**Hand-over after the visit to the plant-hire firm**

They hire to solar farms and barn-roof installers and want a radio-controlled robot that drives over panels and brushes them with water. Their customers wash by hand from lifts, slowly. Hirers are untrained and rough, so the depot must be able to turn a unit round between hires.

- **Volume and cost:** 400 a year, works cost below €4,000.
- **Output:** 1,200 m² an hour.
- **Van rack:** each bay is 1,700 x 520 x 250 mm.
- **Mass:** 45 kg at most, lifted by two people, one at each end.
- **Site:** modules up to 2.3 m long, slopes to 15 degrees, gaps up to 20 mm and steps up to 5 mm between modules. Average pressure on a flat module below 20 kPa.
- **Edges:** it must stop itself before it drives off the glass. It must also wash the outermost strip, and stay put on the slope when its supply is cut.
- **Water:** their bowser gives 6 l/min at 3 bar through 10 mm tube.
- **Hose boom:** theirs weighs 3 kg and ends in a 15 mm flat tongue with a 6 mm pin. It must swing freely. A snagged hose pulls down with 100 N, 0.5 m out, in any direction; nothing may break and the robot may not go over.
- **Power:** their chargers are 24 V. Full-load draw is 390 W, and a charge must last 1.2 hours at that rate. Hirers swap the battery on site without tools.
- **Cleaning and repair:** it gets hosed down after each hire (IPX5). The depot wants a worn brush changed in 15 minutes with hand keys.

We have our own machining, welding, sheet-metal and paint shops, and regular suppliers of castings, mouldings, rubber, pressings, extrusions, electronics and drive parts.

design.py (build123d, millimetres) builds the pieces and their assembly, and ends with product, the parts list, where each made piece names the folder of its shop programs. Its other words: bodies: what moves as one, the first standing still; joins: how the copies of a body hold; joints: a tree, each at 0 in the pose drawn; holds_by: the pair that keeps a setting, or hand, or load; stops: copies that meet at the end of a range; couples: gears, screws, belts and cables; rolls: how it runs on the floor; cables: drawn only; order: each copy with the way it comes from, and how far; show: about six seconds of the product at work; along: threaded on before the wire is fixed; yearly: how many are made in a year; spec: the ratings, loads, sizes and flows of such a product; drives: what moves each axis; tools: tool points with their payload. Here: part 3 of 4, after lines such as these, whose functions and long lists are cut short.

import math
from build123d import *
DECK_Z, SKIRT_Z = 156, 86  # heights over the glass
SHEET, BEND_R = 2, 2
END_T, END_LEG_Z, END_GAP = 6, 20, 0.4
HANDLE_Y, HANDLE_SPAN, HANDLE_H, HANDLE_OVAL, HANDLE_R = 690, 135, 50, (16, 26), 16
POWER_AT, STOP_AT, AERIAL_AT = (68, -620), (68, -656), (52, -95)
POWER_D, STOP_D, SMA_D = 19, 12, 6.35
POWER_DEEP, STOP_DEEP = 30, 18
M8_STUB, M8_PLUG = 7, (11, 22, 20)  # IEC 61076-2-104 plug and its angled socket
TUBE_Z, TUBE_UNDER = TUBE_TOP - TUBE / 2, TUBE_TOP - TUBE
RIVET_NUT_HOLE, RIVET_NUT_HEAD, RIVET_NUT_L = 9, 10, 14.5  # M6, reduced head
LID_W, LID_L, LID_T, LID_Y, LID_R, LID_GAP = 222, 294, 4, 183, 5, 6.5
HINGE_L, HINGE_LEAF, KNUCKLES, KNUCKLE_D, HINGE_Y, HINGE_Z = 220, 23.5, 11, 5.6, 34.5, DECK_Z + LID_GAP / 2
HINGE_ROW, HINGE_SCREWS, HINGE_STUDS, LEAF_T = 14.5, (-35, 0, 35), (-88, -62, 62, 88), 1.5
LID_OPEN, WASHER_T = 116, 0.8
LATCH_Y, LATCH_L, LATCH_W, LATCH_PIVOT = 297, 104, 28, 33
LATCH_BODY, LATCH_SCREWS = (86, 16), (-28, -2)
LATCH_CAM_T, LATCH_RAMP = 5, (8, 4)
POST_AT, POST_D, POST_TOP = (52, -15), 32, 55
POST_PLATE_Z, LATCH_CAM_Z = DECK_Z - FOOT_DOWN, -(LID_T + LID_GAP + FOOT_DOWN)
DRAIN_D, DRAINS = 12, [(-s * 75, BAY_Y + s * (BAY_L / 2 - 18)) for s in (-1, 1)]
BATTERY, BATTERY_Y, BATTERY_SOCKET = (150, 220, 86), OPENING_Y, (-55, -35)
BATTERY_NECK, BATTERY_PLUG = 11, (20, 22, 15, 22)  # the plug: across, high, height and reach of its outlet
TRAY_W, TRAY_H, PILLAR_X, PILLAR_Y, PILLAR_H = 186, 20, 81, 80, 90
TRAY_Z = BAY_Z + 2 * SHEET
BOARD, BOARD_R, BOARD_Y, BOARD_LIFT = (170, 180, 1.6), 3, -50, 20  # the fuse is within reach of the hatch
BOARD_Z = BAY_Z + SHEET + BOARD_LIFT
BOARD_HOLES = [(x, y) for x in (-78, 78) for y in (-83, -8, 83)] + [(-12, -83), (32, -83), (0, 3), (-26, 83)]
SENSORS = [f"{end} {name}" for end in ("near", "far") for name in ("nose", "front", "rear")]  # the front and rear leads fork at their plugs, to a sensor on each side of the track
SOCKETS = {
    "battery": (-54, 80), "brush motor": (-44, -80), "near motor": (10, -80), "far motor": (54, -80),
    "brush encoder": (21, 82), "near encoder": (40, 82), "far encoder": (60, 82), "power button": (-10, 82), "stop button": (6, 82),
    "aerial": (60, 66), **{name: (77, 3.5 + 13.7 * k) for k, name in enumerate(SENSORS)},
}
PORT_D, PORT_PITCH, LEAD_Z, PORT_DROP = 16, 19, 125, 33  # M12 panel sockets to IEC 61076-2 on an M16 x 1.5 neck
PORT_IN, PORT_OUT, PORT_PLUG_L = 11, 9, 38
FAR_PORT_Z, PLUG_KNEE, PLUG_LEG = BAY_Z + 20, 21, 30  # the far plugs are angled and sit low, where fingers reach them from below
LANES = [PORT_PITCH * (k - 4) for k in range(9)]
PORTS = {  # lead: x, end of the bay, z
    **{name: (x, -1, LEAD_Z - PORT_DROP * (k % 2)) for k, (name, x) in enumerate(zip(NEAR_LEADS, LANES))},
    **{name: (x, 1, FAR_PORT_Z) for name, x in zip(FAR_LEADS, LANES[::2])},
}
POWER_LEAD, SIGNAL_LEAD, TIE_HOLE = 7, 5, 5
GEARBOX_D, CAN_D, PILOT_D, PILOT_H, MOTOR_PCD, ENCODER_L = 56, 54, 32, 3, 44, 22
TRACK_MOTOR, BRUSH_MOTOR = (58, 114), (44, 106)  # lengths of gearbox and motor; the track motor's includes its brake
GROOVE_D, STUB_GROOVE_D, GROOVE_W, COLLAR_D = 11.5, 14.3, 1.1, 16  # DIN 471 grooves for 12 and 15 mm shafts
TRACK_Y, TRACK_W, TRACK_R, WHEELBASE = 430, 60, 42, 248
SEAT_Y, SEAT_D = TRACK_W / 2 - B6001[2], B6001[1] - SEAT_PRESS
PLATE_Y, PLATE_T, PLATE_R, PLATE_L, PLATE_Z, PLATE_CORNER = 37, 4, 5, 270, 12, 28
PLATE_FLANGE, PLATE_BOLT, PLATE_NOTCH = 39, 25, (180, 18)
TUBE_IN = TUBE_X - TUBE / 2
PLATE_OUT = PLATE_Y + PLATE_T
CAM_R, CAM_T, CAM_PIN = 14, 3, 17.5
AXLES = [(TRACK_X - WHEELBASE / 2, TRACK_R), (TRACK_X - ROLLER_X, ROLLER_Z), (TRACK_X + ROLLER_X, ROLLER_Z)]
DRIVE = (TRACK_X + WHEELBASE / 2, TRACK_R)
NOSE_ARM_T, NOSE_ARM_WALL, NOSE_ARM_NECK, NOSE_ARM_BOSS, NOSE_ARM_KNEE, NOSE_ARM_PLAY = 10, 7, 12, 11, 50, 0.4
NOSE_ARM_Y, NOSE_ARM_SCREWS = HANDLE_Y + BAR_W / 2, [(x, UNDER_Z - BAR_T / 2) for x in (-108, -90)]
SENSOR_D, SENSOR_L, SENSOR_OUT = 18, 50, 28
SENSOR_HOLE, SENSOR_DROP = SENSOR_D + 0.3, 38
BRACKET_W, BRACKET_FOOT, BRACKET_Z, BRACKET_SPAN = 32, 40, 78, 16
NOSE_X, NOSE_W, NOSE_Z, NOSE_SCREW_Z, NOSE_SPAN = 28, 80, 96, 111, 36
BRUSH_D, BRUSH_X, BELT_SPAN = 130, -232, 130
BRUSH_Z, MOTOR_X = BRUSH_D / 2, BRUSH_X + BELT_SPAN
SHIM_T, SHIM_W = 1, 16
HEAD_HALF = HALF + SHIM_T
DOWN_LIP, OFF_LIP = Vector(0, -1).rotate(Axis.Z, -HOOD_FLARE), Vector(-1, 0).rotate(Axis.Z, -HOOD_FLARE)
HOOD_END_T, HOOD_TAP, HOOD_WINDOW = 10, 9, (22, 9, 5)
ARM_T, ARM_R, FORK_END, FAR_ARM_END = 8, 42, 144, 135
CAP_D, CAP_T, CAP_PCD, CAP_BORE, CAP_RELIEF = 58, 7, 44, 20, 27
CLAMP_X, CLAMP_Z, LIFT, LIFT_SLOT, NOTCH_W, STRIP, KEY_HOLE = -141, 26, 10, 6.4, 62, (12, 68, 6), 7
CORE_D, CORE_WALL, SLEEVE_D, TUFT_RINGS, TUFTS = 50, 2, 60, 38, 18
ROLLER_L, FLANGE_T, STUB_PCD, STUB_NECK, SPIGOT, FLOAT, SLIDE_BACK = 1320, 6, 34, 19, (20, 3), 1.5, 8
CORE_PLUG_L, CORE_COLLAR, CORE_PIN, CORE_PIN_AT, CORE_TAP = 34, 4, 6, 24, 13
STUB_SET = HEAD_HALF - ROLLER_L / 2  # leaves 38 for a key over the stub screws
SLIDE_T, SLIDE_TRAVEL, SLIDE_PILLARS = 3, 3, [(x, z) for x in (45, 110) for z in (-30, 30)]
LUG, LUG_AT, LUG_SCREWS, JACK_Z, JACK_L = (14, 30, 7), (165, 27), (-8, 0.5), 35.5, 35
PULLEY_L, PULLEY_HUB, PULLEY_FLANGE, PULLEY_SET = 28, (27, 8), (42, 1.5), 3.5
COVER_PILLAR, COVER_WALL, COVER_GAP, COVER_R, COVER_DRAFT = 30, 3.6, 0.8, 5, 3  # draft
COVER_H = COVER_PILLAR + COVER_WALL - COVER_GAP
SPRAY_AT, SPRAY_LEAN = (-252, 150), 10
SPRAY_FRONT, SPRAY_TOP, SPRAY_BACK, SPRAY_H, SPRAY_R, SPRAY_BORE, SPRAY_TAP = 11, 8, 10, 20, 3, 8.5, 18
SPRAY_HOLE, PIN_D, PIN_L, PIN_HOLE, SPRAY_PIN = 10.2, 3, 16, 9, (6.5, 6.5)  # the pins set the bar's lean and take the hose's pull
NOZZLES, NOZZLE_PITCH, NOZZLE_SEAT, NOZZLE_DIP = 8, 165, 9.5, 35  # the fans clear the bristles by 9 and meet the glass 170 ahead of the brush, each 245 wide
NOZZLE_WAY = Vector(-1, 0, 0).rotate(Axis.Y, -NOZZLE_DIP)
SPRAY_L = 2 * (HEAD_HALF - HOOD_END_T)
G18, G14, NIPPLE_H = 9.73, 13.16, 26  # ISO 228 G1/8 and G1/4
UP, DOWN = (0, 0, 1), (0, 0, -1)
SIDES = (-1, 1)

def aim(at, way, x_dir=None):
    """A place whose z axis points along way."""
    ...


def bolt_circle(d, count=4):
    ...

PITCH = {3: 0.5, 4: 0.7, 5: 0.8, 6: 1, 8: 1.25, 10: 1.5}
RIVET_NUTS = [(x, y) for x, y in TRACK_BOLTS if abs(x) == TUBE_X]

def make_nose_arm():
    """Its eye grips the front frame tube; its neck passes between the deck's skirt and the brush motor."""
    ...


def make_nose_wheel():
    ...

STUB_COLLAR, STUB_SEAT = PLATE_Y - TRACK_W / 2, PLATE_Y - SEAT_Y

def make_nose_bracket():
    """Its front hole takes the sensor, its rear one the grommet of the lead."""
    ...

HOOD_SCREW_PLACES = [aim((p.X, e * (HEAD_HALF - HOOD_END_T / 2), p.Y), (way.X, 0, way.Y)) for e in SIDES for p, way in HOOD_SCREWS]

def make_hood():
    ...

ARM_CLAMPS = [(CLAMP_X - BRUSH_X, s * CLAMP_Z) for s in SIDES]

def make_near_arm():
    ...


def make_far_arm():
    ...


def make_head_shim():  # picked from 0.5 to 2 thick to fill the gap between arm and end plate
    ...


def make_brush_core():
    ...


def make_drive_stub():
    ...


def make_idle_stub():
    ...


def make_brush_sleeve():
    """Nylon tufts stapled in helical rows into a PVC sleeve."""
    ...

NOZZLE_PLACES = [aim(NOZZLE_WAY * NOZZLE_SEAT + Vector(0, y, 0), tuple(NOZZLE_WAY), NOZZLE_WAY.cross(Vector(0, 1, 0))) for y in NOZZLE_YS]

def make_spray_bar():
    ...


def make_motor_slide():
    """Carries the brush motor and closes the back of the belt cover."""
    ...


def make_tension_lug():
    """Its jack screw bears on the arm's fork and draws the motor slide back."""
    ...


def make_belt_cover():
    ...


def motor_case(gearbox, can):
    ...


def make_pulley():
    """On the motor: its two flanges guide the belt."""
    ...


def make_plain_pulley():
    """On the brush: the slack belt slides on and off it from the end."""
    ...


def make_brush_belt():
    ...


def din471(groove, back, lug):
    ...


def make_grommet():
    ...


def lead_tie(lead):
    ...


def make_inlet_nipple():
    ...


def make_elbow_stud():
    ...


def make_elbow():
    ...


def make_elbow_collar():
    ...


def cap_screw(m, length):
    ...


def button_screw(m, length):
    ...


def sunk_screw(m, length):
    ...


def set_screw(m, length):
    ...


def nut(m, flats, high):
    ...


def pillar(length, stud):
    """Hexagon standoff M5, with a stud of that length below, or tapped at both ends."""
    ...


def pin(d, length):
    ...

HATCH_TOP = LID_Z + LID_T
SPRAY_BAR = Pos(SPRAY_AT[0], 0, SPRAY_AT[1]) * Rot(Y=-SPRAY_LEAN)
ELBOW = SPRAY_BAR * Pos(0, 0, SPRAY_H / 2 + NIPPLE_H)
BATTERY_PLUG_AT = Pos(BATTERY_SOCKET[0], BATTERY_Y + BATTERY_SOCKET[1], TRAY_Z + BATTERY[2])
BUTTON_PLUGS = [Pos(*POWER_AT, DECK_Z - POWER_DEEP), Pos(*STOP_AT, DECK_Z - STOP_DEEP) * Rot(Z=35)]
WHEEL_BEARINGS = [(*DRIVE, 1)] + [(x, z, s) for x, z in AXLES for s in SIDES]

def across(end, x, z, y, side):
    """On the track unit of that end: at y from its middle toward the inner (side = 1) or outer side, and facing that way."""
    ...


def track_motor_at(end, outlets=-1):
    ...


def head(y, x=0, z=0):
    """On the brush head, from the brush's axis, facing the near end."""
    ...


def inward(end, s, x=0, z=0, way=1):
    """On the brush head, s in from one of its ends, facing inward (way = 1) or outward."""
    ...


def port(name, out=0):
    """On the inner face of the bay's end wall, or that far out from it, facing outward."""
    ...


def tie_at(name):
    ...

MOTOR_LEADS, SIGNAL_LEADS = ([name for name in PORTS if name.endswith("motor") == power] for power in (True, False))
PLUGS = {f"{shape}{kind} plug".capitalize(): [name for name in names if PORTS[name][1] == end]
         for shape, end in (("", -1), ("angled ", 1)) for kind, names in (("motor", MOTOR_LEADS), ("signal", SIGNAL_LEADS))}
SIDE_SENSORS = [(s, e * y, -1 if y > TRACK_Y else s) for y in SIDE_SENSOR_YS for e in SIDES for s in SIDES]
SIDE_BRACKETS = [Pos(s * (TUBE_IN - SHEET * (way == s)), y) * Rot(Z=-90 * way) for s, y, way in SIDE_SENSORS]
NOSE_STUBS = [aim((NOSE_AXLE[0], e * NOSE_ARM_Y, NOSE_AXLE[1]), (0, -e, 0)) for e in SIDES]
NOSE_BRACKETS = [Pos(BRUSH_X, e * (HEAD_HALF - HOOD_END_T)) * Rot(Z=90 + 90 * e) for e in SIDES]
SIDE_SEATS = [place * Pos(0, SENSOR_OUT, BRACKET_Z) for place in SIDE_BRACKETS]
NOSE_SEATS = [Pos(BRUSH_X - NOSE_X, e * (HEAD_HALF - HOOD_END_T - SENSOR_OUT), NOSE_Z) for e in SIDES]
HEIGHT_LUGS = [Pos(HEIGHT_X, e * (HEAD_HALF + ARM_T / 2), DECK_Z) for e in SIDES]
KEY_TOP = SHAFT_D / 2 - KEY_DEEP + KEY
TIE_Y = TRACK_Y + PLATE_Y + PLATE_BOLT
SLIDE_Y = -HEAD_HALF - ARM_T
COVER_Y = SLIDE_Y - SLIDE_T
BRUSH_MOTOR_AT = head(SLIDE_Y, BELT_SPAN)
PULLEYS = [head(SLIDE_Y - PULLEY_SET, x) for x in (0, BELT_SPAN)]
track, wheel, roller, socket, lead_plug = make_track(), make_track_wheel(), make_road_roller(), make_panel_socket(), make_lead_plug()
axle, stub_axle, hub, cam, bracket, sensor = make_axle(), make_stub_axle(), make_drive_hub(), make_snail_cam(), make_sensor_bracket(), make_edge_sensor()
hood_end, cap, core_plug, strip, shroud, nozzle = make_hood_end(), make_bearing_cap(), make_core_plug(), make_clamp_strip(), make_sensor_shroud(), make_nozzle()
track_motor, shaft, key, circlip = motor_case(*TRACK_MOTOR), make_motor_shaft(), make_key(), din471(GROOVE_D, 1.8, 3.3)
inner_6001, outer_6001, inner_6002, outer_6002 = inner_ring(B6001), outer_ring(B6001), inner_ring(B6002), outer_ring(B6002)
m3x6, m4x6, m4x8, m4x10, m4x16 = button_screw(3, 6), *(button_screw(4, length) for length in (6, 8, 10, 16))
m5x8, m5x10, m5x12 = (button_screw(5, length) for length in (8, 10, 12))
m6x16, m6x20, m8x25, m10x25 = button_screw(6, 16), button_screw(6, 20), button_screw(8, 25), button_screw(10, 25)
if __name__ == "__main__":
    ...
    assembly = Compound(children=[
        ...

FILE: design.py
        *[across(e, *DRIVE, -PLATE_Y, -1) * stub_axle for e in SIDES],  # Stub axle
        *[across(e, *DRIVE, -SEAT_Y, -1) * circlip for e in SIDES],  # Stub circlip
        *[across(e, x, z, SEAT_Y, s) * outer_6001 for e in SIDES for x, z, s in WHEEL_BEARINGS],  # Wheel bearing outer
        *[across(e, x, z, SEAT_Y, s) * inner_6001 for e in SIDES for x, z, s in WHEEL_BEARINGS],  # Wheel bearing inner
        *[across(e, x, z, PLATE_OUT + CAM_T * ((x, z) == AXLES[0]), s) * m6x16 for e in SIDES for x, z, s in WHEEL_BEARINGS],  # Axle screw
        *[across(e, *AXLES[0], PLATE_OUT, s) * cam for e in SIDES for s in SIDES],  # Snail cam
        *[across(e, AXLES[0][0] + CAM_PIN, TRACK_R, PLATE_OUT, s) * cap_screw(4, 5) for e in SIDES for s in SIDES],  # Cam pin
        *[across(e, *AXLES[0], 0, -1) * track for e in SIDES],  # Track
        *[tie_at(name) * lead_tie(POWER_LEAD) for name in MOTOR_LEADS],  # Motor lead tie
        *[tie_at(name) * lead_tie(SIGNAL_LEAD) for name in SIGNAL_LEADS],  # Signal lead tie

        *[aim((0, e * (NOSE_ARM_Y + NOSE_ARM_T / 2), 0), (0, -1, 0)) * make_nose_arm() for e in SIDES],  # Nose arm
        *[aim((x, e * (NOSE_ARM_Y + NOSE_ARM_T), z), (0, e, 0)) * button_screw(4, 20) for e in SIDES for x, z in NOSE_ARM_SCREWS],  # Nose arm screw
        *[place * stub_axle for place in NOSE_STUBS],  # Stub axle
        *[place * aim((0, 0, -NOSE_ARM_T), DOWN) * m6x20 for place in NOSE_STUBS],  # Nose axle screw
        *[place * Pos(0, 0, STUB_COLLAR) * make_nose_wheel() for place in NOSE_STUBS],  # Nose wheel
        *[place * Pos(0, 0, STUB_COLLAR) * inner_6001 for place in NOSE_STUBS],  # Nose wheel inner
        *[place * Pos(0, 0, STUB_SEAT) * circlip for place in NOSE_STUBS],  # Stub circlip

        *[place * bracket for place in SIDE_BRACKETS],  # Sensor bracket
        *[aim((s * (TUBE_IN - SHEET), y + k * BRACKET_SPAN / 2, TUBE_Z), (-s, 0, 0)) * m4x6 for s, y, _ in SIDE_SENSORS for k in SIDES],  # Bracket screw
        *[place * make_nose_bracket() for place in NOSE_BRACKETS],  # Nose bracket
        *[place * aim((s * NOSE_SPAN / 2, SHEET, NOSE_SCREW_Z), (0, 1, 0)) * m4x10 for place in NOSE_BRACKETS for s in SIDES],  # Nose screw
        *[seat * Pos(2 * NOSE_X, 0) * make_grommet() for seat in NOSE_SEATS],  # Nose grommet
        *[seat * Pos(0, 0, -SENSOR_DROP) * sensor for seat in SIDE_SEATS + NOSE_SEATS],  # Edge sensor
        *[seat * Pos(0, 0, SHEET) * nut(SENSOR_D, 24, 4) for seat in SIDE_SEATS + NOSE_SEATS],  # Sensor nut
        *[seat * aim((0, 0, 0), DOWN) * shroud for seat in SIDE_SEATS + NOSE_SEATS],  # Sensor shroud

        Pos(BRUSH_X, 0, BRUSH_Z) * make_hood(),  # Hood-1
        *[head(e * (HEAD_HALF - HOOD_END_T / 2)) * hood_end for e in SIDES],  # Hood end
        *[Pos(BRUSH_X, 0, BRUSH_Z) * place * m4x8 for place in HOOD_SCREW_PLACES],  # Hood screw
        head(-HEAD_HALF) * make_near_arm(),  # Near arm-1
        head(HEAD_HALF + ARM_T) * make_far_arm(),  # Far arm-1
        *[inward(e, HOOD_END_T) * cap for e in SIDES],  # Bearing cap

        *[inward(e, -ARM_T, *p, -1) * sunk_screw(5, 25) for e in SIDES for p in bolt_circle(CAP_PCD)],  # Arm screw
        *[inward(e, 0) * outer_6002 for e in SIDES],  # Brush bearing outer
        *[inward(e, 0) * inner_6002 for e in SIDES],  # Brush bearing inner
        *[inward(e, 0, CLAMP_X - BRUSH_X) * make_head_shim() for e in SIDES],  # Head shim
        *[inward(e, SHIM_T + END_T, CLAMP_X - BRUSH_X) * strip for e in SIDES],  # Clamp strip
        *[inward(e, -ARM_T, *p, -1) * sunk_screw(6, 20) for e in SIDES for p in ARM_CLAMPS],  # Clamp screw
        head(0) * make_brush_core(),  # Brush core-1
        head(0) * make_brush_sleeve(),  # Brush sleeve-1
        *[inward(e, STUB_SET) * core_plug for e in SIDES],  # Core plug
        *[inward(e, STUB_SET + CORE_PIN_AT) * aim((0.25 - CORE_D / 2, 0, 0), (1, 0, 0)) * pin(CORE_PIN, CORE_D - 0.5) for e in SIDES],  # Core pin
        inward(-1, STUB_SET, way=-1) * make_drive_stub(),  # Drive stub-1
        inward(1, STUB_SET, way=-1) * make_idle_stub(),  # Idle stub-1
        *[inward(e, -FLOAT * (e > 0), way=-1) * din471(STUB_GROOVE_D, 2.2, 3.6) for e in SIDES],  # Brush circlip
        *[inward(e, STUB_SET - FLANGE_T, *p, -1) * cap_screw(5, 16) for e in SIDES for p in bolt_circle(STUB_PCD)],  # Stub screw
        SPRAY_BAR * make_spray_bar(),  # Spray bar-1
        *[SPRAY_BAR * aim((0, e * HEAD_HALF, 0), (0, e, 0)) * m10x25 for e in SIDES],  # Spray bar screw
        *[SPRAY_BAR * aim((SPRAY_PIN[0], e * (SPRAY_L - PIN_L) / 2, SPRAY_PIN[1]), (0, e, 0)) * pin(PIN_D, PIN_L) for e in SIDES],  # Spray bar pin
        *[SPRAY_BAR * place * nozzle for place in NOZZLE_PLACES],  # Nozzle
        *[SPRAY_BAR * place * Rot(Z=90) * nut(6, 10, 3) for place in NOZZLE_PLACES],  # Nozzle nut
        SPRAY_BAR * Pos(0, 0, SPRAY_H / 2) * make_inlet_nipple(),  # Inlet nipple-1
        ELBOW * make_elbow_stud(),  # Elbow stud-1
        ELBOW * make_elbow(),  # Elbow-1
        ELBOW * make_elbow_collar(),  # Elbow collar-1

        head(SLIDE_Y) * make_motor_slide(),  # Motor slide-1
        head(SLIDE_Y, *LUG_AT) * make_tension_lug(),  # Tension lug-1
        *[head(SLIDE_Y, *LUG_AT) * aim((0, v, -LUG[2]), DOWN) * sunk_screw(3, 10) for v in LUG_SCREWS],  # Lug screw
        head(SLIDE_Y) * aim((FORK_END + JACK_L, JACK_Z, -LUG[2] / 2), (1, 0, 0)) * button_screw(4, JACK_L),  # Jack screw-1
        head(SLIDE_Y) * aim((LUG_AT[0] + LUG[0] / 2, JACK_Z, -LUG[2] / 2), (1, 0, 0)) * nut(4, 7, 3.2),  # Jack nut-1
        BRUSH_MOTOR_AT * motor_case(*BRUSH_MOTOR),  # Brush motor-1
        BRUSH_MOTOR_AT * shaft,  # Brush motor shaft-1
        *[BRUSH_MOTOR_AT * Pos(*p, SLIDE_T) * m5x10 for p in bolt_circle(MOTOR_PCD)],  # Brush motor screw
        *[head(SLIDE_Y, x) * key for x in (0, BELT_SPAN)],  # Pulley key
        PULLEYS[0] * make_plain_pulley(),  # Plain pulley-1
        PULLEYS[1] * make_pulley(),  # Pulley-1
        *[place * aim((KEY_TOP + 5, 0, PULLEY_HUB[1] / 2), (1, 0, 0)) * set_screw(5, 5) for place in PULLEYS],  # Pulley screw
        PULLEYS[0] * Pos(0, 0, (PULLEY_HUB[1] + PULLEY_L) / 2) * make_brush_belt(),  # Brush belt-1
        *[head(COVER_Y, *p) * pillar(COVER_PILLAR, 10) for p in SLIDE_PILLARS],  # Cover pillar
        head(COVER_Y - COVER_GAP) * make_belt_cover(),  # Belt cover-1
        *[head(COVER_Y - COVER_GAP - COVER_H, *p) * sunk_screw(5, 12) for p in SLIDE_PILLARS],  # Cover screw
    ])


def n(name, *numbers):
    """Names of copies."""
    return [f"{name}-{k}" for k in numbers]


def first(name, count):
    return n(name, *range(1, count + 1))


def made(name, material, finish):
    return {name: {"folder": name.lower().replace(" ", "_"), "material": material, "finish": finish}}


def thread(male, d, pitch, start, end):
    return {"male": male, "d": d, "pitch": pitch, "from": list(start), "to": list(end)}


def along_z(male, d, pitch, start, end):
    return thread(male, d, pitch, (0, 0, start), (0, 0, end))


def bought(name, material, finish, grams, *threads):
    return {"bought": name, "material": material, "finish": finish, "grams": grams, **({"threads": list(threads)} if threads else {})}


def put(copies, way=None, travel=40):
    return {"put": [copies] if isinstance(copies, str) else copies, **({"from": list(way), "travel": travel} if way else {})}


def group(name, *steps):
    return {"group": name, "steps": list(steps)}


def bearing(name, k):
    return [f"{name} bearing outer-{k}", f"{name} bearing inner-{k}"]


def hinge(name, on, at, axis=(0, 1, 0), **more):
    return {"name": name, "type": "hinge", "on": on, "moves": name, "at": list(at), "axis": list(axis), **more}


AL5052, AL6061, AL6063, SS303, SS304 = "aluminium 5052-H32", "aluminium 6061-T6", "aluminium 6063-T6", "stainless steel 303", "stainless steel 304"
ORANGE, GREY, PALE, STAINLESS = "#f9a02c paint", "#b4b6c0 paint", "#d0ced2 paint", "stainless steel"
TRACK_GEAR = "planetary gear motor 56 mm, 24 V, 80 W, 36:1, 83 rpm, 7 N m, spring-applied brake 24 V 5 W holding 14 N m, Hall encoder, plug-in leads, IP65"
BRUSH_GEAR = "planetary gear motor 56 mm, 24 V, 150 W, 6:1, 500 rpm, 2.6 N m, Hall encoder, plug-in leads, IP65"
LATCH_UNIT, HINGE_UNIT = "swing-handle cabinet latch 104 x 28 with cam and gasket, IP65", "flush piano hinge 220 long, stainless"
POWER_UNIT, STOP_UNIT = "panel push button 19 mm, latching, flush, 4 A, potted back with M8 plug, IP67", "stop push button 12 mm, latching, normally closed, 2 A, potted back with M8 plug, IP67"
AERIAL_UNIT, ELBOW_UNIT = "short helical stub aerial 433 MHz, 24 long, on an SMA bulkhead socket with O-ring, IP67", "push-in elbow G1/4, 10 mm tube, swivelling, 10 bar"
NOSE_WHEEL_UNIT = "guide roller 40 x 14, polyurethane tyre on a sealed stainless 6001 ball bearing"
MOTOR_THREADS = [thread(False, 5, 0.8, (*p, 0), (*p, -10)) for p in bolt_circle(MOTOR_PCD)]
SCREWS = {
    "End plate screw": "ISO10642 M8x20", "Handle bar screw": "ISO10642 M6x30", "Handle screw": "ISO7380 M8x25", "Height lug screw": "ISO7380 M4x16", "Height washer": "ISO7089 M5", "Height nut": "ISO4035 M5",
    "Post screw": "ISO4762 M4x40", "Hinge screw": "ISO7380 M4x14", "Hinge nut": "ISO4032 M3", "Latch screw": "ISO7380 M4x10",
    "Latch cam screw": "ISO7380 M5x8", "Bay screw": "ISO4762 M6x20", "Board stud": "STUD M3x6", "Board screw": "ISO7380 M3x6",
    "Tray stud": "STUD M5x12", "Plate bolt": "ISO7380 M6x20", "Track motor screw": "ISO7380 M5x12", "Hub screw": "ISO4026 M4x6",
    "Axle screw": "ISO7380 M6x16", "Cam pin": "ISO4762 M4x5", "Bracket screw": "ISO7380 M4x6", "Nose screw": "ISO7380 M4x10", "Hood screw": "ISO7380 M4x8",
    "Arm screw": "ISO10642 M5x25", "Clamp screw": "ISO10642 M6x20", "Stub screw": "ISO4762 M5x16", "Spray bar screw": "ISO7380 M10x25", "Nozzle nut": "ISO4035 M6",
    "Lug screw": "ISO10642 M3x10", "Jack screw": "ISO7380 M4x35", "Jack nut": "ISO4032 M4", "Brush motor screw": "ISO7380 M5x10", "Pulley screw": "ISO4026 M5x5",
    "Cover screw": "ISO10642 M5x12", "Cleat screw": "ISO4762 M5x12", "Nose arm screw": "ISO7380 M4x20", "Nose axle screw": "ISO7380 M6x20", "Post plate nut": "CLINCH M6",
}
PORT_KINDS = {"Motor": "L-coded, 16 A", "Signal": "A-coded, 2 A"}
PIECES = {
    **made("Deck", AL5052, ORANGE), **made("Near end plate", AL5052, ORANGE), **made("Far end plate", AL5052, ORANGE),
    **made("Frame tube", AL6063, "aluminium"), **made("Tube plug", AL6061, "aluminium"), **made("Handle bar", AL6061, "aluminium"),
    **made("Hatch", AL5052, PALE), **made("Hatch gasket", "foam", "black foam"),
    **made("Post base", AL6061, "aluminium"), **made("Post", AL6061, "aluminium"), **made("Post gasket", "foam", "black foam"),
    **made("Bay", AL5052, "aluminium"), **made("Bay gasket", "foam", "black foam"), **made("Controller board", "FR4", "green plastic"),
    **made("Battery tray", AL5052, "aluminium"), **made("Battery bar", AL5052, "aluminium"), **made("Battery pad", "foam", "black foam"),
    **made("Motor plate", AL5052, "aluminium"), **made("Inner plate", AL5052, "aluminium"), **made("Sensor bracket", AL5052, "aluminium"),
    **made("Track wheel", AL6061, "aluminium"), **made("Road roller", AL6061, "aluminium"), **made("Snail cam", SS304, STAINLESS),
    **made("Axle", SS303, STAINLESS), **made("Stub axle", SS303, STAINLESS), **made("Drive hub", SS303, STAINLESS), **made("Axle spacer", SS304, STAINLESS),
    **made("Hood", AL5052, GREY), **made("Hood end", AL6061, "black anodised aluminium"), **made("Spray bar", AL6063, "aluminium"),
    **made("Near arm", AL5052, GREY), **made("Far arm", AL5052, GREY), **made("Clamp strip", SS304, STAINLESS), **made("Bearing cap", AL6061, "aluminium"),
    **made("Brush core", AL6063, "aluminium"), **made("Core plug", AL6061, "aluminium"), **made("Drive stub", SS303, STAINLESS), **made("Idle stub", SS303, STAINLESS),
    **made("Motor slide", AL5052, GREY), **made("Tension lug", SS304, STAINLESS), **made("Belt cover", "ASA", "#a4a7b0 plastic"),
    **made("Far motor plate", AL5052, "aluminium"), **made("Far inner plate", AL5052, "aluminium"), **made("Nose bracket", AL5052, "aluminium"),
    **made("Post foot", AL6061, "aluminium"), **made("Post plate", AL6061, "aluminium"), **made("Height lug", AL6061, "dark grey paint"), **made("Head shim", SS304, STAINLESS),
    **made("Hatch frame", AL5052, "aluminium"), **made("Plate cleat", AL6061, "aluminium"), **made("Nose arm", AL6061, "black anodised aluminium"), **made("Sensor shroud", AL6061, "black anodised aluminium"),
    **{name: {"bought": size, "material": SS304, "finish": STAINLESS} for name, size in SCREWS.items()},
    "Hinge stud": {"bought": "STUD M3x10", "finish": PALE},  # pressed in before the hatch is coated, not after
    **{f"{name} bearing {part}": {"bought": size, "material": "stainless steel 420"}  # with rubber seals, 2RS
       for name, size in (("Post", "BEARING 6002"), ("Wheel", "BEARING 6001"), ("Brush", "BEARING 6002")) for part in ("outer", "inner")},
    "Post seal": {"bought": "ORING 30x1.5", "material": "rubber NBR"},
    "Hinge sealing washer": {"bought": "NYLON M4"},
    **{f"{side} seam sealant": bought("polyurethane sealant, one bead", "rubber", "grey plastic", 8) for side in ("Right", "Left")},
    **{name: bought("push-mount lead tie, for a 5 mm hole", "PA6", "black plastic", 1) for name in ("Motor lead tie", "Signal lead tie")},
    "Board spacer": bought("aluminium round spacer M3 x 20, threaded, outside 6", "aluminium 6061", "aluminium", 1.2, along_z(False, 3, 0.5, 0, BOARD_LIFT)),
    **{name: bought("shaft circlip DIN 471 15 x 1, groove 14.3 x 1.1", "stainless spring steel 301", STAINLESS, 0.7) for name in ("Brush circlip", "Post circlip")},
    "Stub circlip": bought("shaft circlip DIN 471 12 x 1, groove 11.5 x 1.1", "stainless spring steel 301", STAINLESS, 0.5),
    **{name: bought("parallel key DIN 6885 A 4 x 4 x 25", SS304, STAINLESS, 3) for name in ("Track key", "Pulley key")},
    "Core pin": bought("spring pin ISO 8752 6 x 50", "stainless spring steel 301", STAINLESS, 7),
    "Spray bar pin": bought("spring pin ISO 8752 3 x 16", "stainless spring steel 301", STAINLESS, 0.6),
    "Plate nut": bought("blind rivet nut M6, reduced head, sheet 0.5-3, stainless", SS304, STAINLESS, 3.4, along_z(False, 6, 1, -8, -RIVET_NUT_L)),
    "Deck bush": bought("plain aluminium spacer ring for M6, 18 across, 4 long", "aluminium 6061", "aluminium", 2.3),
    "Height screw": bought("socket cap screw M5 x 40, threaded to the head, stainless", SS304, STAINLESS, 6.5, along_z(True, 5, 0.8, -1.6, -40)),
    "Nose wheel": bought(NOSE_WHEEL_UNIT, "polyurethane and steel", "black plastic", 26),
    "Nose wheel inner": bought(NOSE_WHEEL_UNIT, "stainless steel 420", STAINLESS, 7),
    "Cover pillar": bought("male-female hexagon standoff M5 x 30 + 10, 8 across flats", SS303, STAINLESS, 13, along_z(True, 5, 0.8, 0, -10), along_z(False, 5, 0.8, COVER_PILLAR, COVER_PILLAR - 10)),
    "Battery pillar": bought("hexagon standoff M5 x 90, 8 across flats", SS303, STAINLESS, 36, along_z(False, 5, 0.8, 0, 10), along_z(False, 5, 0.8, PILLAR_H, PILLAR_H - 10)),
    "Thumb screw": bought("knurled thumb screw M5 x 10, with collar, head 20 x 11.5", SS303, STAINLESS, 16, along_z(True, 5, 0.8, 0, -10)),
    "Handle": bought("oval bow handle, 135 centres, M8", "PA6-GF30", "black plastic", 95, *[thread(False, 8, 1.25, (s * HANDLE_SPAN / 2, 0, 0), (s * HANDLE_SPAN / 2, 0, 16)) for s in SIDES]),
    "Hinge block": bought(HINGE_UNIT, SS304, STAINLESS, 90, *[thread(False, 4, 0.7, (x, HINGE_ROW, -LID_GAP / 2), (x, HINGE_ROW, LID_GAP / 2 - 1)) for x in HINGE_SCREWS]),
    "Hinge leaf": bought(HINGE_UNIT, SS304, STAINLESS, 50),
    "Latch housing": bought(LATCH_UNIT, "zinc", "#dcdcdc paint", 90, *[thread(False, 4, 0.7, (x, 0, -9), (x, 0, 0)) for x in LATCH_SCREWS]),
    "Latch lever": bought(LATCH_UNIT, "zinc", "#e8e8e4 paint", 42, along_z(False, 5, 0.8, LATCH_CAM_Z - LATCH_CAM_T + 0.1, LATCH_CAM_Z + 7)),
    "Latch cam": bought(LATCH_UNIT, SS304, STAINLESS, 19),
    "Latch clamp": bought(LATCH_UNIT, SS304, STAINLESS, 26),
    "Power button": bought(POWER_UNIT, SS304, STAINLESS, 22, along_z(True, POWER_D, 1, 0, -16), along_z(True, 8, 1, -POWER_DEEP, -POWER_DEEP - M8_STUB)),
    "Power button cap": bought(POWER_UNIT, SS304, STAINLESS, 4),
    "Power button nut": bought(POWER_UNIT, "brass", "nickel", 4, along_z(False, POWER_D, 1, -2, -5)),
    "Stop button": bought(STOP_UNIT, "PA6", "black plastic", 5, along_z(True, STOP_D, 0.75, 0, -10), along_z(True, 8, 1, -STOP_DEEP, -STOP_DEEP - M8_STUB)),
    "Stop button cap": bought(STOP_UNIT, "PA6", "black plastic", 1),
    "Stop button nut": bought(STOP_UNIT, "brass", "nickel", 1, along_z(False, STOP_D, 0.75, -2, -5)),
    "Aerial socket": bought(AERIAL_UNIT, "brass", "black plastic", 4, along_z(True, SMA_D, 0.706, 0, -9)),
    "Aerial ferrule": bought(AERIAL_UNIT, "brass", "gold", 3),
    "Aerial": bought(AERIAL_UNIT, "TPU", "black plastic", 2),
    "Aerial nut": bought(AERIAL_UNIT, "brass", "gold", 0.5, along_z(False, SMA_D, 0.706, 0, 2)),
    "Button plug": bought("angled M8 connector with coupling nut, moulded on its lead, 4 A, IP67", "TPU", "black plastic", 5, along_z(False, 8, 1, 0, -M8_STUB - 0.5)),
    **{f"{name} socket": bought(f"M12 panel socket, {kind}, rear-mounted, with O-ring and wires, IP67", "brass", "nickel", 20, along_z(True, PORT_D, 1.5, 0, PORT_OUT),
                                along_z(False, 12, 1, PORT_OUT, PORT_OUT - 7.5)) for name, kind in PORT_KINDS.items()},
    **{f"{name} plug": bought(f"M12 plug with coupling screw, {kind}, moulded on its lead, IP67", "TPU", "black plastic", 14, along_z(True, 12, 1, 0, -7)) for name, kind in PORT_KINDS.items()},
    **{f"Angled {name.lower()} plug": bought(f"angled M12 plug with coupling screw, {kind}, moulded on its lead, IP67", "TPU", "black plastic", 16, along_z(True, 12, 1, 0, -7))
       for name, kind in PORT_KINDS.items()},
    "Socket nut": bought("lock nut M16 x 1.5, 19 across flats", "brass", "nickel", 3, along_z(False, PORT_D, 1.5, 0, 3)),
    "Drain plug": bought("breather drain plug M12 x 1.5 with O-ring, IP66", "PA6", "black plastic", 3, along_z(True, DRAIN_D, 1.5, 0, -7)),
    "Drain nut": bought("castellated lock nut M12 x 1.5", "PA6", "black plastic", 1, along_z(False, DRAIN_D, 1.5, 0, 4)),
    "Nose grommet": bought("rubber grommet for an 18 mm hole, 18 x 14, 2 mm panel", "rubber EPDM", "black rubber", 1.5),
    "Battery": bought("lithium iron phosphate battery pack 24 V 20 Ah with 40 A protection board, 40 A fuse and thermistor", "ABS", "#2456a8 plastic", 5100,
                      thread(True, 16, 1, (*BATTERY_SOCKET, BATTERY[2]), (*BATTERY_SOCKET, BATTERY[2] + BATTERY_NECK))),
    "Battery plug": bought("angled two-pole power plug with coupling nut, 60 V DC, 40 A, IP67", "PA6", "black plastic", 22, along_z(False, 16, 1, 0, BATTERY_NECK + 0.5)),
    "Edge sensor": bought("ultrasonic proximity sensor M18 x 1, 20 to 150 mm, window mode, 24 V, NPN, IP67", "brass", "nickel", 55, along_z(True, SENSOR_D, 1, 0, SENSOR_L - 5)),
    "Sensor nut": bought("panel nut M18 x 1, 24 across flats", "brass", "nickel", 8, along_z(False, SENSOR_D, 1, 0, 4)),
    "Track motor": bought(TRACK_GEAR, "steel and zinc", "dark grey paint", 1900, *MOTOR_THREADS),
    "Track motor shaft": bought(TRACK_GEAR, "stainless steel 420", STAINLESS, 35),
    "Brush motor": bought(BRUSH_GEAR, "steel and zinc", "dark grey paint", 1750, *MOTOR_THREADS),
    "Brush motor shaft": bought(BRUSH_GEAR, "stainless steel 420", STAINLESS, 35),
    "Track": bought("rubber track: timing belt HTD 8M, 60 wide, endless, 720 long, with tread and guide rib", "rubber", "black rubber", 460),
    "Brush belt": bought("timing belt round-tooth 5 mm, 15 wide, endless, 380 long, 76 teeth", "rubber", "black rubber", 18),
    **{name: bought(f"timing pulley HTD 5M, 24 teeth, 15 mm belt, bore 12, keyway, {kind}", "aluminium 6061", "aluminium", grams, thread(False, 5, 0.8, (7.8, 0, 4), (13.5, 0, 4)))
       for name, kind, grams in (("Pulley", "two flanges", 59), ("Plain pulley", "no flanges", 55))},
    "Brush sleeve": bought("roller brush 130 x 1320, bore 50, 0.4 mm nylon bristles in a PVC sleeve", "nylon bristles", "black plastic", 2090),
    "Inlet nipple": bought("extension nipple G1/8 male, G1/4 female, 26 long", SS304, STAINLESS, 24, along_z(True, G18, 0.907, 0, -5), along_z(False, G14, 1.337, NIPPLE_H, NIPPLE_H - 9)),
    "Elbow stud": bought(ELBOW_UNIT, "brass", "nickel", 14, along_z(True, G14, 1.337, 0, -7)),
    "Elbow": bought(ELBOW_UNIT, "pbt", "black plastic", 9),
    "Elbow collar": bought(ELBOW_UNIT, "pom", "blue plastic", 0.6),
    "Nozzle": bought("flat fan nozzle M6, 65 degrees, 0.65 l/min at 3 bar", SS303, STAINLESS, 3, along_z(True, 6, 1, 4, -5)),
}
END_NAMES, MOTOR_PLATES, INNER_PLATES = ("near", "far"), ("Motor plate-1", "Far motor plate-1"), ("Inner plate-1", "Far inner plate-1")
LEFT, RIGHT, NEAR, FAR = (-1, 0, 0), (1, 0, 0), (0, -1, 0), (0, 1, 0)


def track_unit(k):
    """Bodies, joints, couples, joins and steps of the near (0) or far (1) track unit."""
    name, end = END_NAMES[k], SIDES[k]
    inboard, outboard = (0, -end, 0), (0, end, 0)

    def of(piece, each, *numbers):
        return n(piece, *[k * each + i for i in numbers or range(1, each + 1)])

    def rings(i):
        return bearing("Wheel", 7 * k + i)

    (drive, idler), hub, stub, track = of("Track wheel", 2), *of("Drive hub", 1), *of("Stub axle", 1), *of("Track", 1)
    wheels, axles = [idler, *of("Road roller", 2)], of("Axle", 3)
    turning = [f"{name} idler", f"{name} roller 1", f"{name} roller 2"]
    bodies = {f"{name} track": [drive, hub, rings(1)[0], *of("Track motor shaft", 1), *of("Track key", 1), *of("Hub screw", 1)]}
    joints = [hinge(body, "frame", (x, end * TRACK_Y, z)) for body, (x, z) in zip([*bodies, *turning], [DRIVE, *AXLES])]
    couples = [{"follows": body, "drive": f"{name} track", "between": [wheel, drive], "belt": track} for body, wheel in zip(turning, wheels)]
    joins = [[hub, drive, "press"], [rings(1)[0], drive, "press"], [*of("Stub circlip", 1), stub, "snap"], [*of("Track key", 1), *of("Track motor shaft", 1), "press"]]
    steps = [
        group(f"{name} motor", put(of("Track motor", 1) + of("Track motor shaft", 1)), put(of("Track key", 1), RIGHT, 10)),
        group(f"{name} stub", put(stub), put(rings(1), outboard, 15), put(of("Stub circlip", 1), outboard, 10)),
        group(f"{name} drive wheel", put(drive), put(hub, outboard), put(f"@{name} stub", inboard, 20)),
        group(f"{name} inner plate", put(INNER_PLATES[k]), put(of("Cam pin", 2, 2), inboard, 15)),
    ]
    for i, (body, wheel, axle) in enumerate(zip(turning, wheels, axles)):
        a, b = rings(2 * i + 2), rings(2 * i + 3)
        bodies[body] = [wheel, a[0], b[0]]
        joins += [[pair[0], wheel, "press"] for pair in (a, b)]
        steps.append(group(body, put(wheel), put(a, outboard, 15), put(axle, inboard, 80), put(b, inboard, 20),
                           put(of("Axle spacer", 6, 2 * i + 1), outboard, 15), put(of("Axle spacer", 6, 2 * i + 2), inboard, 15)))
    # The wheels are laid inside the loose track, so that its guide rib drops into their grooves, and all go onto the motor plate together.
    steps.append(group(f"{name} running gear", put(f"@{name} drive wheel"), *[put(f"@{body}", UP, 80) for body in turning], {"put": [track], "in_place": "wound"}))
    steps.append(group(
        f"{name} unit", put(MOTOR_PLATES[k]), put(of("Cam pin", 2, 1), outboard, 15), put(f"@{name} motor", outboard), put(of("Track motor screw", 4), inboard),
        put(f"@{name} running gear", inboard), put(of("Hub screw", 1), RIGHT), put(of("Snail cam", 2, 1), outboard, 10), put(of("Axle screw", 7, 2, 4, 6), outboard, 25),
        put(f"@{name} inner plate", inboard), put(of("Snail cam", 2, 2), inboard, 10), put(of("Axle screw", 7, 1, 3, 5, 7), inboard, 25)))
    steps += [put(f"@{name} unit", DOWN, 130), put(of("Plate bolt", 4), DOWN, 30)]
    return {"bodies": bodies, "joints": joints, "couples": couples, "joins": joins, "steps": steps}


PORT_LEADS = {"Motor": MOTOR_LEADS, "Signal": SIGNAL_LEADS}
SEALANT = first("Right seam sealant", 2) + first("Left seam sealant", 2)
TIES = {f"{kind} lead tie-{k}": MOTOR_PLATES[PORTS[name][1] > 0] for kind, names in PORT_LEADS.items() for k, name in enumerate(names, 1)}
UNITS = [track_unit(k) for k in (0, 1)]
JET = NOZZLE_WAY.rotate(Axis.Y, -SPRAY_LEAN)
SPRAY_UP = (-math.sin(math.radians(SPRAY_LEAN)), 0, math.cos(math.radians(SPRAY_LEAN)))


def socket_steps(end):
    sockets = [f"{kind} socket-{k}" for kind, names in PORT_LEADS.items() for k, name in enumerate(names, 1) if PORTS[name][1] == end]
    return [put(sockets, (0, -end, 0), 15), put([f"Socket nut-{k}" for k, (_, e, _) in enumerate(PORTS.values(), 1) if e == end], (0, end, 0), 12)]


def plug_step(end):
    return put([f"{piece}-{k}" for piece, names in PLUGS.items() for k, name in enumerate(names, 1) if PORTS[name][1] == end], (0, end, 0), 10)


def sensor_unit(k, bracket, *more):
    return group(f"sensor {k}", put(bracket), *more, put(f"Edge sensor-{k}", DOWN, 20), put(f"Sensor nut-{k}", UP, 15), put(f"Sensor shroud-{k}", DOWN, 45))


def nose_arm(k, out):
    inside = tuple(-v for v in out)
    return [group(f"nose wheel {k}", put(f"Stub axle-{2 + k}"), put([f"Nose wheel-{k}", f"Nose wheel inner-{k}"], inside, 20), put(f"Stub circlip-{2 + k}", inside, 10)),
            group(f"nose arm {k}", put(f"Nose arm-{k}"), put(f"@nose wheel {k}", inside, 20), put(f"Nose axle screw-{k}", out, 25)),
            put(f"@nose arm {k}", out), put(n("Nose arm screw", 2 * k - 1, 2 * k), out)]


def head_end(k, arm, out):
    inside = tuple(-v for v in out)
    return [sensor_unit(len(SIDE_SENSORS) + k, f"Nose bracket-{k}", put(f"Nose grommet-{k}", UP, 15)),
            group(f"{END_NAMES[k - 1]} hood end", put(f"Hood end-{k}"), put(bearing("Brush", k), NEAR, 15), put(f"Bearing cap-{k}", inside, 10),
                  put(arm, out, 10), put(n("Arm screw", *range(4 * k - 3, 4 * k + 1)), out), put(f"@sensor {len(SIDE_SENSORS) + k}", inside), put(n("Nose screw", 2 * k - 1, 2 * k), inside))]


ORDER = [
    put(first("Frame tube", 2)), put(first("Plate nut", len(RIVET_NUTS)), DOWN, 20), put(n("Tube plug", 1, 2), NEAR, 60), put(n("Tube plug", 3, 4), FAR, 60),
    put(first("Handle bar", 2), UP), put(first("Handle bar screw", 4), UP), put(first("Plate cleat", 2), LEFT), put(first("Cleat screw", 4), RIGHT, 50), *nose_arm(1, NEAR), *nose_arm(2, FAR),
    put("Near end plate-1", NEAR), put(n("End plate screw", 1, 2), NEAR), put("Far end plate-1", FAR), put(n("End plate screw", 3, 4), FAR),
    *[step for k, way in enumerate((RIGHT, LEFT) * 4, 1) for step in (sensor_unit(k, f"Sensor bracket-{k}"), put(f"@sensor {k}", way), put(n("Bracket screw", 2 * k - 1, 2 * k), way))],
    *[group(f"battery bar {k}", put(f"Battery bar-{k}"), put(f"Battery pad-{k}", DOWN)) for k in (1, 2)],
    group("bay", put("Bay-1"), put(first("Board stud", len(BOARD_HOLES)) + first("Tray stud", 4), DOWN, 20), {"put": SEALANT, "in_place": "poured"},
          put(first("Drain plug", 2), DOWN, 15), put(first("Drain nut", 2), UP, 120), *socket_steps(-1), *socket_steps(1), put(first("Board spacer", len(BOARD_HOLES)), UP, 120),
          put("Controller board-1", UP, 120), put(first("Board screw", len(BOARD_HOLES)), UP, 120),
          put("Battery tray-1", UP, 120), put(first("Battery pillar", 4), UP, 120)),
    put("@bay", UP, 130), *UNITS[0]["steps"], *UNITS[1]["steps"], plug_step(-1), plug_step(1), put(list(TIES), UP),
    put("Battery-1", UP, 130), put("@battery bar 1", UP), put("@battery bar 2", UP), put(first("Thumb screw", 4), UP), put("Battery plug-1", UP),
    group("spindle", put("Post-1"), put("Post seal-1", DOWN, 30)),
    group("post", put("Post base-1"), put(bearing("Post", 1), UP, 25), put("@spindle", UP, 65), put("Post gasket-1", DOWN, 45)),
    group("post foot", put("Post foot-1"), put(bearing("Post", 2), DOWN, 15)),
    group("hatch", put("Hatch-1"), put(first("Hinge stud", 4), UP, 10), put("Hatch frame-1", DOWN), put(["Hinge block-1", "Hinge leaf-1"], DOWN, 10), put(first("Hinge nut", 4), DOWN, 10),
          put(["Latch housing-1", "Latch lever-1"], UP, 20), put("Latch clamp-1", DOWN, 20), put(first("Latch screw", 2), DOWN, 20)),
    group("post plate", put("Post plate-1"), put(first("Post plate nut", 8), UP, 10), put(first("Deck bush", 8), DOWN, 10)),
    group("deck", put("Deck-1"), put("@post plate", DOWN, 90), put("Bay gasket-1", DOWN), put("Hatch gasket-1", UP),
          put("@hatch", UP), put(first("Hinge sealing washer", 3), DOWN), put(first("Hinge screw", 3), DOWN), put("Latch cam-1", DOWN), put("Latch cam screw-1", DOWN),
          put("@post", UP, 50), put("@post foot", DOWN, 50), put(first("Post screw", 4), DOWN, 50), put("Post circlip-1", DOWN, 10),
          put(["Power button-1", "Power button cap-1"], UP, 50), put("Power button nut-1", DOWN), put(["Stop button-1", "Stop button cap-1"], UP), put("Stop button nut-1", DOWN),
          put(["Aerial socket-1", "Aerial ferrule-1", "Aerial-1"], UP), put("Aerial nut-1", DOWN)),
    put("@deck", UP, 110), put(first("Bay screw", 8), DOWN, 50), put(first("Button plug", 2), DOWN, 15),
    put(first("Handle", 2), UP), put(first("Handle screw", 4), DOWN),
    *head_end(1, "Near arm-1", NEAR), *head_end(2, "Far arm-1", FAR),
    *[group(f"nozzle {k}", put(f"Nozzle-{k}"), put(f"Nozzle nut-{k}", -JET, 15)) for k in range(1, NOZZLES + 1)],
    group("spray bar", put("Spray bar-1"), *[put(f"@nozzle {k}", JET, 15) for k in range(1, NOZZLES + 1)]),
    group("head", put("Brush core-1"), put("Core plug-1", NEAR), put("Core plug-2", FAR), put(first("Core pin", 2), RIGHT, 60), put("Brush sleeve-1", FAR, ROLLER_L + 10),
          put("Drive stub-1", NEAR), put(n("Stub screw", 1, 2, 3, 4), NEAR), put("Idle stub-1", FAR), put(n("Stub screw", 5, 6, 7, 8), FAR),
          put("@near hood end", NEAR, 70), put("Brush circlip-1", NEAR), put("@far hood end", FAR), put("Brush circlip-2", FAR), put("@spray bar", LEFT, 60),
          put("Spray bar pin-1", NEAR), put("Spray bar screw-1", NEAR), put("Spray bar pin-2", FAR), put("Spray bar screw-2", FAR),
          put("Hood-1", UP, 100), put(n("Hood screw", 1, 4), (OFF_LIP.X, 0, OFF_LIP.Y)), put(n("Hood screw", 2, 3, 5, 6), RIGHT),
          put("Inlet nipple-1", SPRAY_UP), put(["Elbow stud-1", "Elbow-1", "Elbow collar-1"], SPRAY_UP)),
    *[group(f"adjuster {k}", put(f"Height lug-{k}"), put(f"Height washer-{k}", UP), put(f"Height screw-{k}", UP, 50), put(f"Height nut-{k}", DOWN)) for k in (1, 2)],
    put("@head", LEFT, 120), put("@adjuster 1", UP, 50), put(n("Height lug screw", 1, 2), NEAR), put("@adjuster 2", UP, 50), put(n("Height lug screw", 3, 4), FAR), put(first("Head shim", 2), DOWN, 90),
    put("Clamp strip-1", DOWN, 90), put(n("Clamp screw", 1, 2), NEAR), put("Clamp strip-2", DOWN, 90), put(n("Clamp screw", 3, 4), FAR),
    group("brush drive", put("Motor slide-1"), put("Tension lug-1", FAR), put(first("Lug screw", 2), FAR), put(["Brush motor-1", "Brush motor shaft-1"], FAR), put(first("Brush motor screw", 4), NEAR)),
    group("jack screw", put("Jack screw-1"), put("Jack nut-1", LEFT)), put("@brush drive", NEAR, 200), put("@jack screw", RIGHT), put(first("Pulley key", 2), RIGHT, 10),
    group("plain pulley", put("Plain pulley-1"), put("Pulley screw-1", RIGHT, 20)), put("@plain pulley", NEAR),
    # The loose belt is hung between the flanges of the motor's pulley, and slides onto the plain one as that goes on its shaft.
    group("belt", put("Pulley-1"), put("Pulley screw-2", RIGHT, 20), {"put": ["Brush belt-1"], "in_place": "wound"}), put("@belt", NEAR),
    put(first("Cover pillar", 4), NEAR), put("Belt cover-1", NEAR), put(first("Cover screw", 4), NEAR),
]


def via(point, way, body="frame"):
    return [body, list(point), list(way)]


def socket(name):
    return via((SOCKETS[name][0], BOARD_Y + SOCKETS[name][1], BOARD_Z + BOARD[2]), UP)


def wires(name):
    """From the board to the back of a panel socket; those of the far wall pass beside the battery and drop behind it."""
    x, end, z = PORTS[name]
    back = (port(name) * Pos(0, 0, -PORT_IN)).position
    side, tier = math.copysign(1, x + 1), abs(x) / PORT_PITCH
    lane, level = 91 * side, LEAD_Z - 3 * (tier + 1)
    start = POST_AT[1] if name in MOTOR_LEADS else BATTERY_Y - BATTERY[1] / 2
    points = [via((lane, y, level), FAR) for y in (start, BATTERY_Y + PILLAR_Y + 16)] if end > 0 else [via((x, back.Y + 45, z), NEAR)]
    if end > 0 and abs(x) < LANES[-1]:
        points += [via((u, back.Y - 16, level), (-side, 0, 0)) for u in (lane - 20 * side, x + 17 * side)]
    if end > 0:
        points += [via((x, back.Y - 16, high), DOWN) for high in (level - 22, z + 16)]
    return {"d": 5 if name in MOTOR_LEADS else 3, "finish": "grey rubber", "through": [socket(name), *points, via(back, (0, end, 0))]}


def from_plug(name, *outside):
    """A lead from the contacts of its plug at the bay."""
    end, plug = PORTS[name][1], port(name, PORT_OUT)
    way = (0, end, 0)
    outlet = [via((plug * Pos(0, 0, PORT_PLUG_L)).position, way)] if end < 0 else [via((plug * Pos(0, -leg, PLUG_KNEE)).position, UP) for leg in (PLUG_LEG / 2, PLUG_LEG)]
    return {"d": POWER_LEAD if name in MOTOR_LEADS else SIGNAL_LEAD, "finish": "black rubber", "through": [via((plug * Pos(0, 0, -7.5)).position, way), *outlet, *outside]}


def lead(name, *outside):
    """From its plug over the track and through its tie, to its part."""
    x, end, _ = PORTS[name]
    stations = [TRACK_Y - PLATE_Y - PLATE_FLANGE if end < 0 else TRACK_Y - 15, TIE_Y - 3, TIE_Y + 3]
    return from_plug(name, *[via((x, end * y, LEAD_Z), (0, end, 0)) for y in stations], *outside)


def motor_leads(name, place, lengths, body, end):
    """Motor and encoder lead: down in a loop to the motor's rear cap."""
    leads = []
    for kind, z in (("motor", ENCODER_L - 6), ("encoder", 5)):
        outlet = (place * Pos(GEARBOX_D / 2, 0, z - sum(lengths) - ENCODER_L)).position
        side = -math.copysign(1, outlet.X)
        loop = (outlet.X + 42 * side, outlet.Y - 10 * end, outlet.Z + 28)
        leads.append(lead(f"{name} {kind}", via(loop, (0, 0.6 * end, -0.8)), via(outlet, (-side, 0, 0), body)))
    return leads

def side_sensor_lead(name, seat):
    """Straight down to a rear sensor; round the outer edge of a front one's bracket."""
    x, end, _ = PORTS[name]
    top = (seat * Pos(0, 0, SENSOR_L - SENSOR_DROP)).position
    detour = [via((x - 9, top.Y + 12 * end, 114), (-0.5, 0.8 * end, -0.4)), via((top.X + 25, top.Y + 27 * end, 107), LEFT)] * (x < 0)
    return lead(name, *detour, via(top, DOWN))


def inner_sensor_lead(name, seat):
    """The short branch of a forked lead: round the edge of the bracket that faces the plug."""
    top = (seat * Pos(0, 0, SENSOR_L - SENSOR_DROP)).position
    side = math.copysign(1, top.X)
    return from_plug(name, via((top.X - 28 * side, top.Y + 25, 104), (0.9 * side, -0.4, 0)), via(top, DOWN))


def nose_sensor_lead(name, seat):
    """Over the brush motor, under the skirt in a slack loop, up through the grommet and over to the sensor."""
    end, top = PORTS[name][1], (seat * Pos(0, 0, SENSOR_L - SENSOR_DROP)).position
    grommet = top.X + 2 * NOSE_X
    return lead(name, via((-96, end * 575, 109), (-0.5, 0.9 * end, -0.1)), via((-136, end * 635, 92), (-0.2, 0.8 * end, -0.6)), via((-155, top.Y - 12 * end, 66), (-0.8, 0.6 * end, 0)),
                via((grommet + 22, top.Y, 66), LEFT, "head"), via((grommet, top.Y, NOSE_Z - 4), UP, "head"), via((grommet, top.Y, top.Z), UP, "head"),
                via((grommet - 17, top.Y, top.Z + 17), LEFT, "head"), via((top.X + 17, top.Y, top.Z + 17), LEFT, "head"), via(top, DOWN, "head"))


def button_lead(name, place):
    d, high, reach = M8_PLUG
    outlet = place * Pos(0, reach, d / 2 - high)
    return lead(name, via(outlet.position, -outlet.y_axis.direction))


FORKED_LEADS = [name for name in SENSORS if not name.endswith("nose")]

# Supply rails
#   VBAT  24 V, 31 A at the motors' peaks, 16 A at their rating: battery (40 A fuse inside), 2 x 4 mm2, XT60 plug J1
#   VM    24 V, 30.4 A: from VBAT through 35 A fuse F1 and relay K1 (35 A) to the three bridges; K1 closes only once VM has charged from COIL+ through 47 ohms and PTC fuse F2
#   VSW   24 V, 1 A: from VBAT through its own 2 A fuse F3 and the power button
#   VSENS 24 V, 0.3 A: from VSW through Q14; feeds the edge sensors, and is cut briefly to test their outputs
#   COIL+ 24 V, 0.5 A: from VSW through the stop button; feeds the coil of K1, the brakes and, as +12V from U3, the gate drivers; controller U4 reads it
#   +5V   0.5 A: converter U1 from VSW; feeds the encoders.   +3V3  0.2 A: regulator U2; feeds controller U4, radio U5 and the current amplifiers
# Loads and inputs
#   brush motor 7.5 A, peak 14.4: bridge Q2 to Q5, drivers U6 and U7, amplifier U8, 15 A fuse F4, J5; each motor by 2 x 2.5 mm2
#   track motors 4 A, peak 8: near Q6 to Q9, U9 to U11, 7.5 A fuse F5, J6; far Q10 to Q13, U12 to U14, F6, J7
#   their encoders: timer inputs of U4, J8 to J10, 6 x 0.25 mm2;  ten edge sensors on six plugs: J11 to J16, 3 x 0.25 mm2 to each sensor
#   power button J2 and stop button J3: 2 x 0.5 mm2;  aerial: U5, J4, coax
#   track brakes 0.2 A each: Q16, by two cores of the encoder leads; they close when either button cuts the supply
#   Every lead outside the bay plugs into an M12 socket in its wall.
CABLES = [
    {"d": 8, "finish": "red rubber", "through": [
        socket("battery"), via((BATTERY_SOCKET[0], BATTERY_Y - BATTERY[1] / 2 - 16, TRAY_Z + BATTERY[2] + BATTERY_PLUG[2]), FAR),
        via((BATTERY_PLUG_AT * Pos(0, -BATTERY_PLUG[3], BATTERY_PLUG[2])).position, FAR), via((BATTERY_PLUG_AT * Pos(0, 0, BATTERY_NECK)).position, (0, 1, -0.35))]},
    {"d": 2, "finish": "black rubber", "through": [  # its loop lets the deck be lifted and stood on edge
        socket("aerial"), via((20, -40, 100), NEAR), via((-40, -120, 100), NEAR), via((10, -175, 104), RIGHT), via((AERIAL_AT[0], AERIAL_AT[1] - 25, 110), FAR), via((*AERIAL_AT, DECK_Z - 9), UP)]},
    *[wires(name) for name in PORTS],
    *motor_leads("brush", BRUSH_MOTOR_AT, BRUSH_MOTOR, "head", -1),
    *[cable for name, end in zip(END_NAMES, SIDES) for cable in motor_leads(name, track_motor_at(end), TRACK_MOTOR, "frame", end)],
    *[side_sensor_lead(name, seat) for name, seat in zip(FORKED_LEADS, SIDE_SEATS)],
    *[inner_sensor_lead(name, seat) for name, seat in zip(FORKED_LEADS, SIDE_SEATS[len(FORKED_LEADS):])],
    *[nose_sensor_lead(f"{name} nose", seat) for name, seat in zip(END_NAMES, NOSE_SEATS)],
    *[button_lead(name, place) for name, place in zip(("power button", "stop button"), BUTTON_PLUGS)],
]
HEIGHT_RATIO = -PITCH[5] / 360

product = {
    "name": "Solar panel cleaning robot",
    "yearly": 400,
    "pieces": PIECES,
    "bodies": {
        "frame": ["Deck-1"], **UNITS[0]["bodies"], **UNITS[1]["bodies"],
        "head": ["Hood-1", "Near arm-1", "Far arm-1", "Spray bar-1", "Inlet nipple-1", "Elbow stud-1", "Motor slide-1", "Tension lug-1",
                 "Jack screw-1", "Jack nut-1", "Brush motor-1", "Brush belt-1", "Belt cover-1", *n("Edge sensor", 9, 10), *n("Sensor nut", 9, 10), *n("Sensor shroud", 9, 10),
                 *[c for name, count in (("Hood end", 2), ("Hood screw", 6), ("Bearing cap", 2), ("Arm screw", 8), ("Brush bearing outer", 2), ("Clamp strip", 2), ("Clamp screw", 4),
                                         ("Head shim", 2), ("Nose bracket", 2), ("Nose screw", 4), ("Nose grommet", 2), ("Spray bar pin", 2), ("Nozzle nut", NOZZLES),
                                         ("Spray bar screw", 2), ("Nozzle", NOZZLES), ("Lug screw", 2), ("Brush motor screw", 4), ("Cover pillar", 4), ("Cover screw", 4)) for c in first(name, count)]],
        "brush": ["Brush core-1", "Brush sleeve-1", "Drive stub-1", "Idle stub-1", "Plain pulley-1", "Pulley key-1", "Pulley screw-1",
                  *first("Brush circlip", 2), *first("Core plug", 2), *first("Core pin", 2), *first("Stub screw", 8), *first("Brush bearing inner", 2)],
        "brush motor": ["Brush motor shaft-1", "Pulley-1", "Pulley key-2", "Pulley screw-2"],
        **{f"{name} height screw": [f"Height screw-{k}", f"Height nut-{k}"] for k, name in enumerate(END_NAMES, 1)},
        **{f"{name} nose wheel": [f"Nose wheel-{k}"] for k, name in enumerate(END_NAMES, 1)},
        "elbow": ["Elbow-1", "Elbow collar-1"],
        "post": ["Post-1", "Post seal-1", "Post circlip-1", *first("Post bearing inner", 2)],
        "hatch": ["Hatch-1", "Hatch frame-1", "Hinge leaf-1", "Latch housing-1", "Latch clamp-1", *first("Hinge stud", 4), *first("Hinge nut", 4), *first("Latch screw", 2)],
        "latch": ["Latch lever-1", "Latch cam-1", "Latch cam screw-1"],
        "power button": ["Power button cap-1"],
        "stop button": ["Stop button cap-1"],
    },
    "joins": [  # screws go in with thread locker, the wheels' bearings with retaining compound and the spray bar's threads with sealant; none is listed
        *UNITS[0]["joins"], *UNITS[1]["joins"],
        *[[c, "Bay-1", "press"] for c in first("Board stud", len(BOARD_HOLES)) + first("Tray stud", 4)],
        *[[c, "Hatch-1", "press"] for c in first("Hinge stud", 4)],
        ["Post bearing outer-1", "Post base-1", "press"], ["Post bearing outer-2", "Post foot-1", "press"], ["Post bearing inner-1", "Post-1", "press"],
        ["Post plate-1", "Deck-1", "glue"], ["Hatch frame-1", "Hatch-1", "glue"],  # toughened epoxy over the whole face, which is left bare of paint; it also seals the deck to the plate
        *[[c, "Post plate-1", "press"] for c in first("Post plate nut", 8)], *[[c, "Post plate-1", "glue"] for c in first("Deck bush", 8)],
        *[[f"Plate nut-{k}", f"Frame tube-{1 + (x > 0)}", "crimp"] for k, (x, _) in enumerate(RIVET_NUTS, 1)],
        *[[f"Stub circlip-{k}", f"Stub axle-{k}", "snap"] for k in (3, 4)],
        *[[c, "Spray bar-1", "press"] for c in first("Spray bar pin", 2)],
        *[[f"Height nut-{k}", f"Height screw-{k}", "glue"] for k in (1, 2)],
        ["Post circlip-1", "Post-1", "snap"], ["Brush circlip-1", "Drive stub-1", "snap"], ["Brush circlip-2", "Idle stub-1", "snap"],
        *[[tie, plate, "snap"] for tie, plate in TIES.items()],
        ["Hatch gasket-1", "Deck-1", "glue"], ["Bay gasket-1", "Post plate-1", "glue"], *[[c, "Bay-1", "glue"] for c in SEALANT], *[[f"Battery pad-{k}", f"Battery bar-{k}", "glue"] for k in (1, 2)],
        ["Brush sleeve-1", "Brush core-1", "glue"],
        *[join for k in (1, 2) for join in ([f"Core plug-{k}", "Brush core-1", "glue"], [f"Core pin-{k}", f"Core plug-{k}", "press"])],
        ["Brush bearing inner-1", "Drive stub-1", "press"],
        ["Pulley key-1", "Drive stub-1", "press"], ["Pulley key-2", "Brush motor shaft-1", "press"],
    ],
    "joints": [
        *UNITS[0]["joints"], *UNITS[1]["joints"],
        {"name": "brush height", "type": "slide", "on": "frame", "moves": "head", "at": [CLAMP_X, 0, BRUSH_Z], "axis": list(UP), "range": [-LIFT, LIFT],
         "holds_by": ["Head shim-1", "Near end plate-1"]},  # below 0 the bristles bend or have worn; the far end is clamped alike
        *[hinge(f"{name} height screw", "frame", place.position, UP, range=[LIFT / HEIGHT_RATIO, -LIFT / HEIGHT_RATIO]) for name, place in zip(END_NAMES, HEIGHT_LUGS)],
        *[hinge(f"{name} nose wheel", "frame", (place * Pos(0, 0, STUB_COLLAR)).position) for name, place in zip(END_NAMES, NOSE_STUBS)],
        hinge("brush", "head", (BRUSH_X, 0, BRUSH_Z)),
        hinge("brush motor", "head", (MOTOR_X, SLIDE_Y, BRUSH_Z)),
        hinge("elbow", "head", ELBOW.position, SPRAY_UP, holds_by=["Elbow-1", "Elbow stud-1"]),  # by the friction of its own seal
        hinge("post", "frame", (*POST_AT, DECK_Z), UP),
        hinge("hatch", "frame", (0, HINGE_Y, HINGE_Z), RIGHT, range=[0, LID_OPEN], after={"latch": 90}, holds_by="hand"),
        hinge("latch", "hatch", (LATCH_PIVOT, LATCH_Y, HATCH_TOP), DOWN, range=[0, 90]),
        *[{"name": name, "type": "slide", "on": "frame", "moves": name, "at": [*at, DECK_Z], "axis": list(DOWN), "range": [0, travel]}
          for name, at, travel in (("power button", POWER_AT, 2.5), ("stop button", STOP_AT, 2))],
    ],
    "stops": [
        *[{"joint": "brush height", "at": s * LIFT, "between": ["Clamp screw-1", "Near end plate-1"]} for s in SIDES],
        {"joint": "hatch", "at": LID_OPEN, "between": ["Hatch-1", "Post-1"]},
    ],
    "couples": [
        *UNITS[0]["couples"], *UNITS[1]["couples"],
        {"follows": "brush motor", "drive": "brush", "between": ["Pulley-1", "Plain pulley-1"], "belt": "Brush belt-1"},
        {"follows": "brush height", "drive": "near height screw", "ratio": HEIGHT_RATIO, "between": ["Near arm-1", "Height screw-1"]},
        {"follows": "far height screw", "drive": "brush height", "ratio": 1 / HEIGHT_RATIO, "between": ["Height screw-2", "Far arm-1"]},  # both screws are given the same turns
    ],
    "drives": [
        *[{"joint": f"{name} track", "by": [f"Track motor-{k}", f"Track motor shaft-{k}"], "rated": 7, "peak": 14, "speed": 500, "brake": True} for k, name in enumerate(END_NAMES, 1)],
        {"joint": "brush", "by": ["Brush motor-1", "Brush motor shaft-1"], "rated": 2.6, "peak": 5, "speed": 3000},
    ],
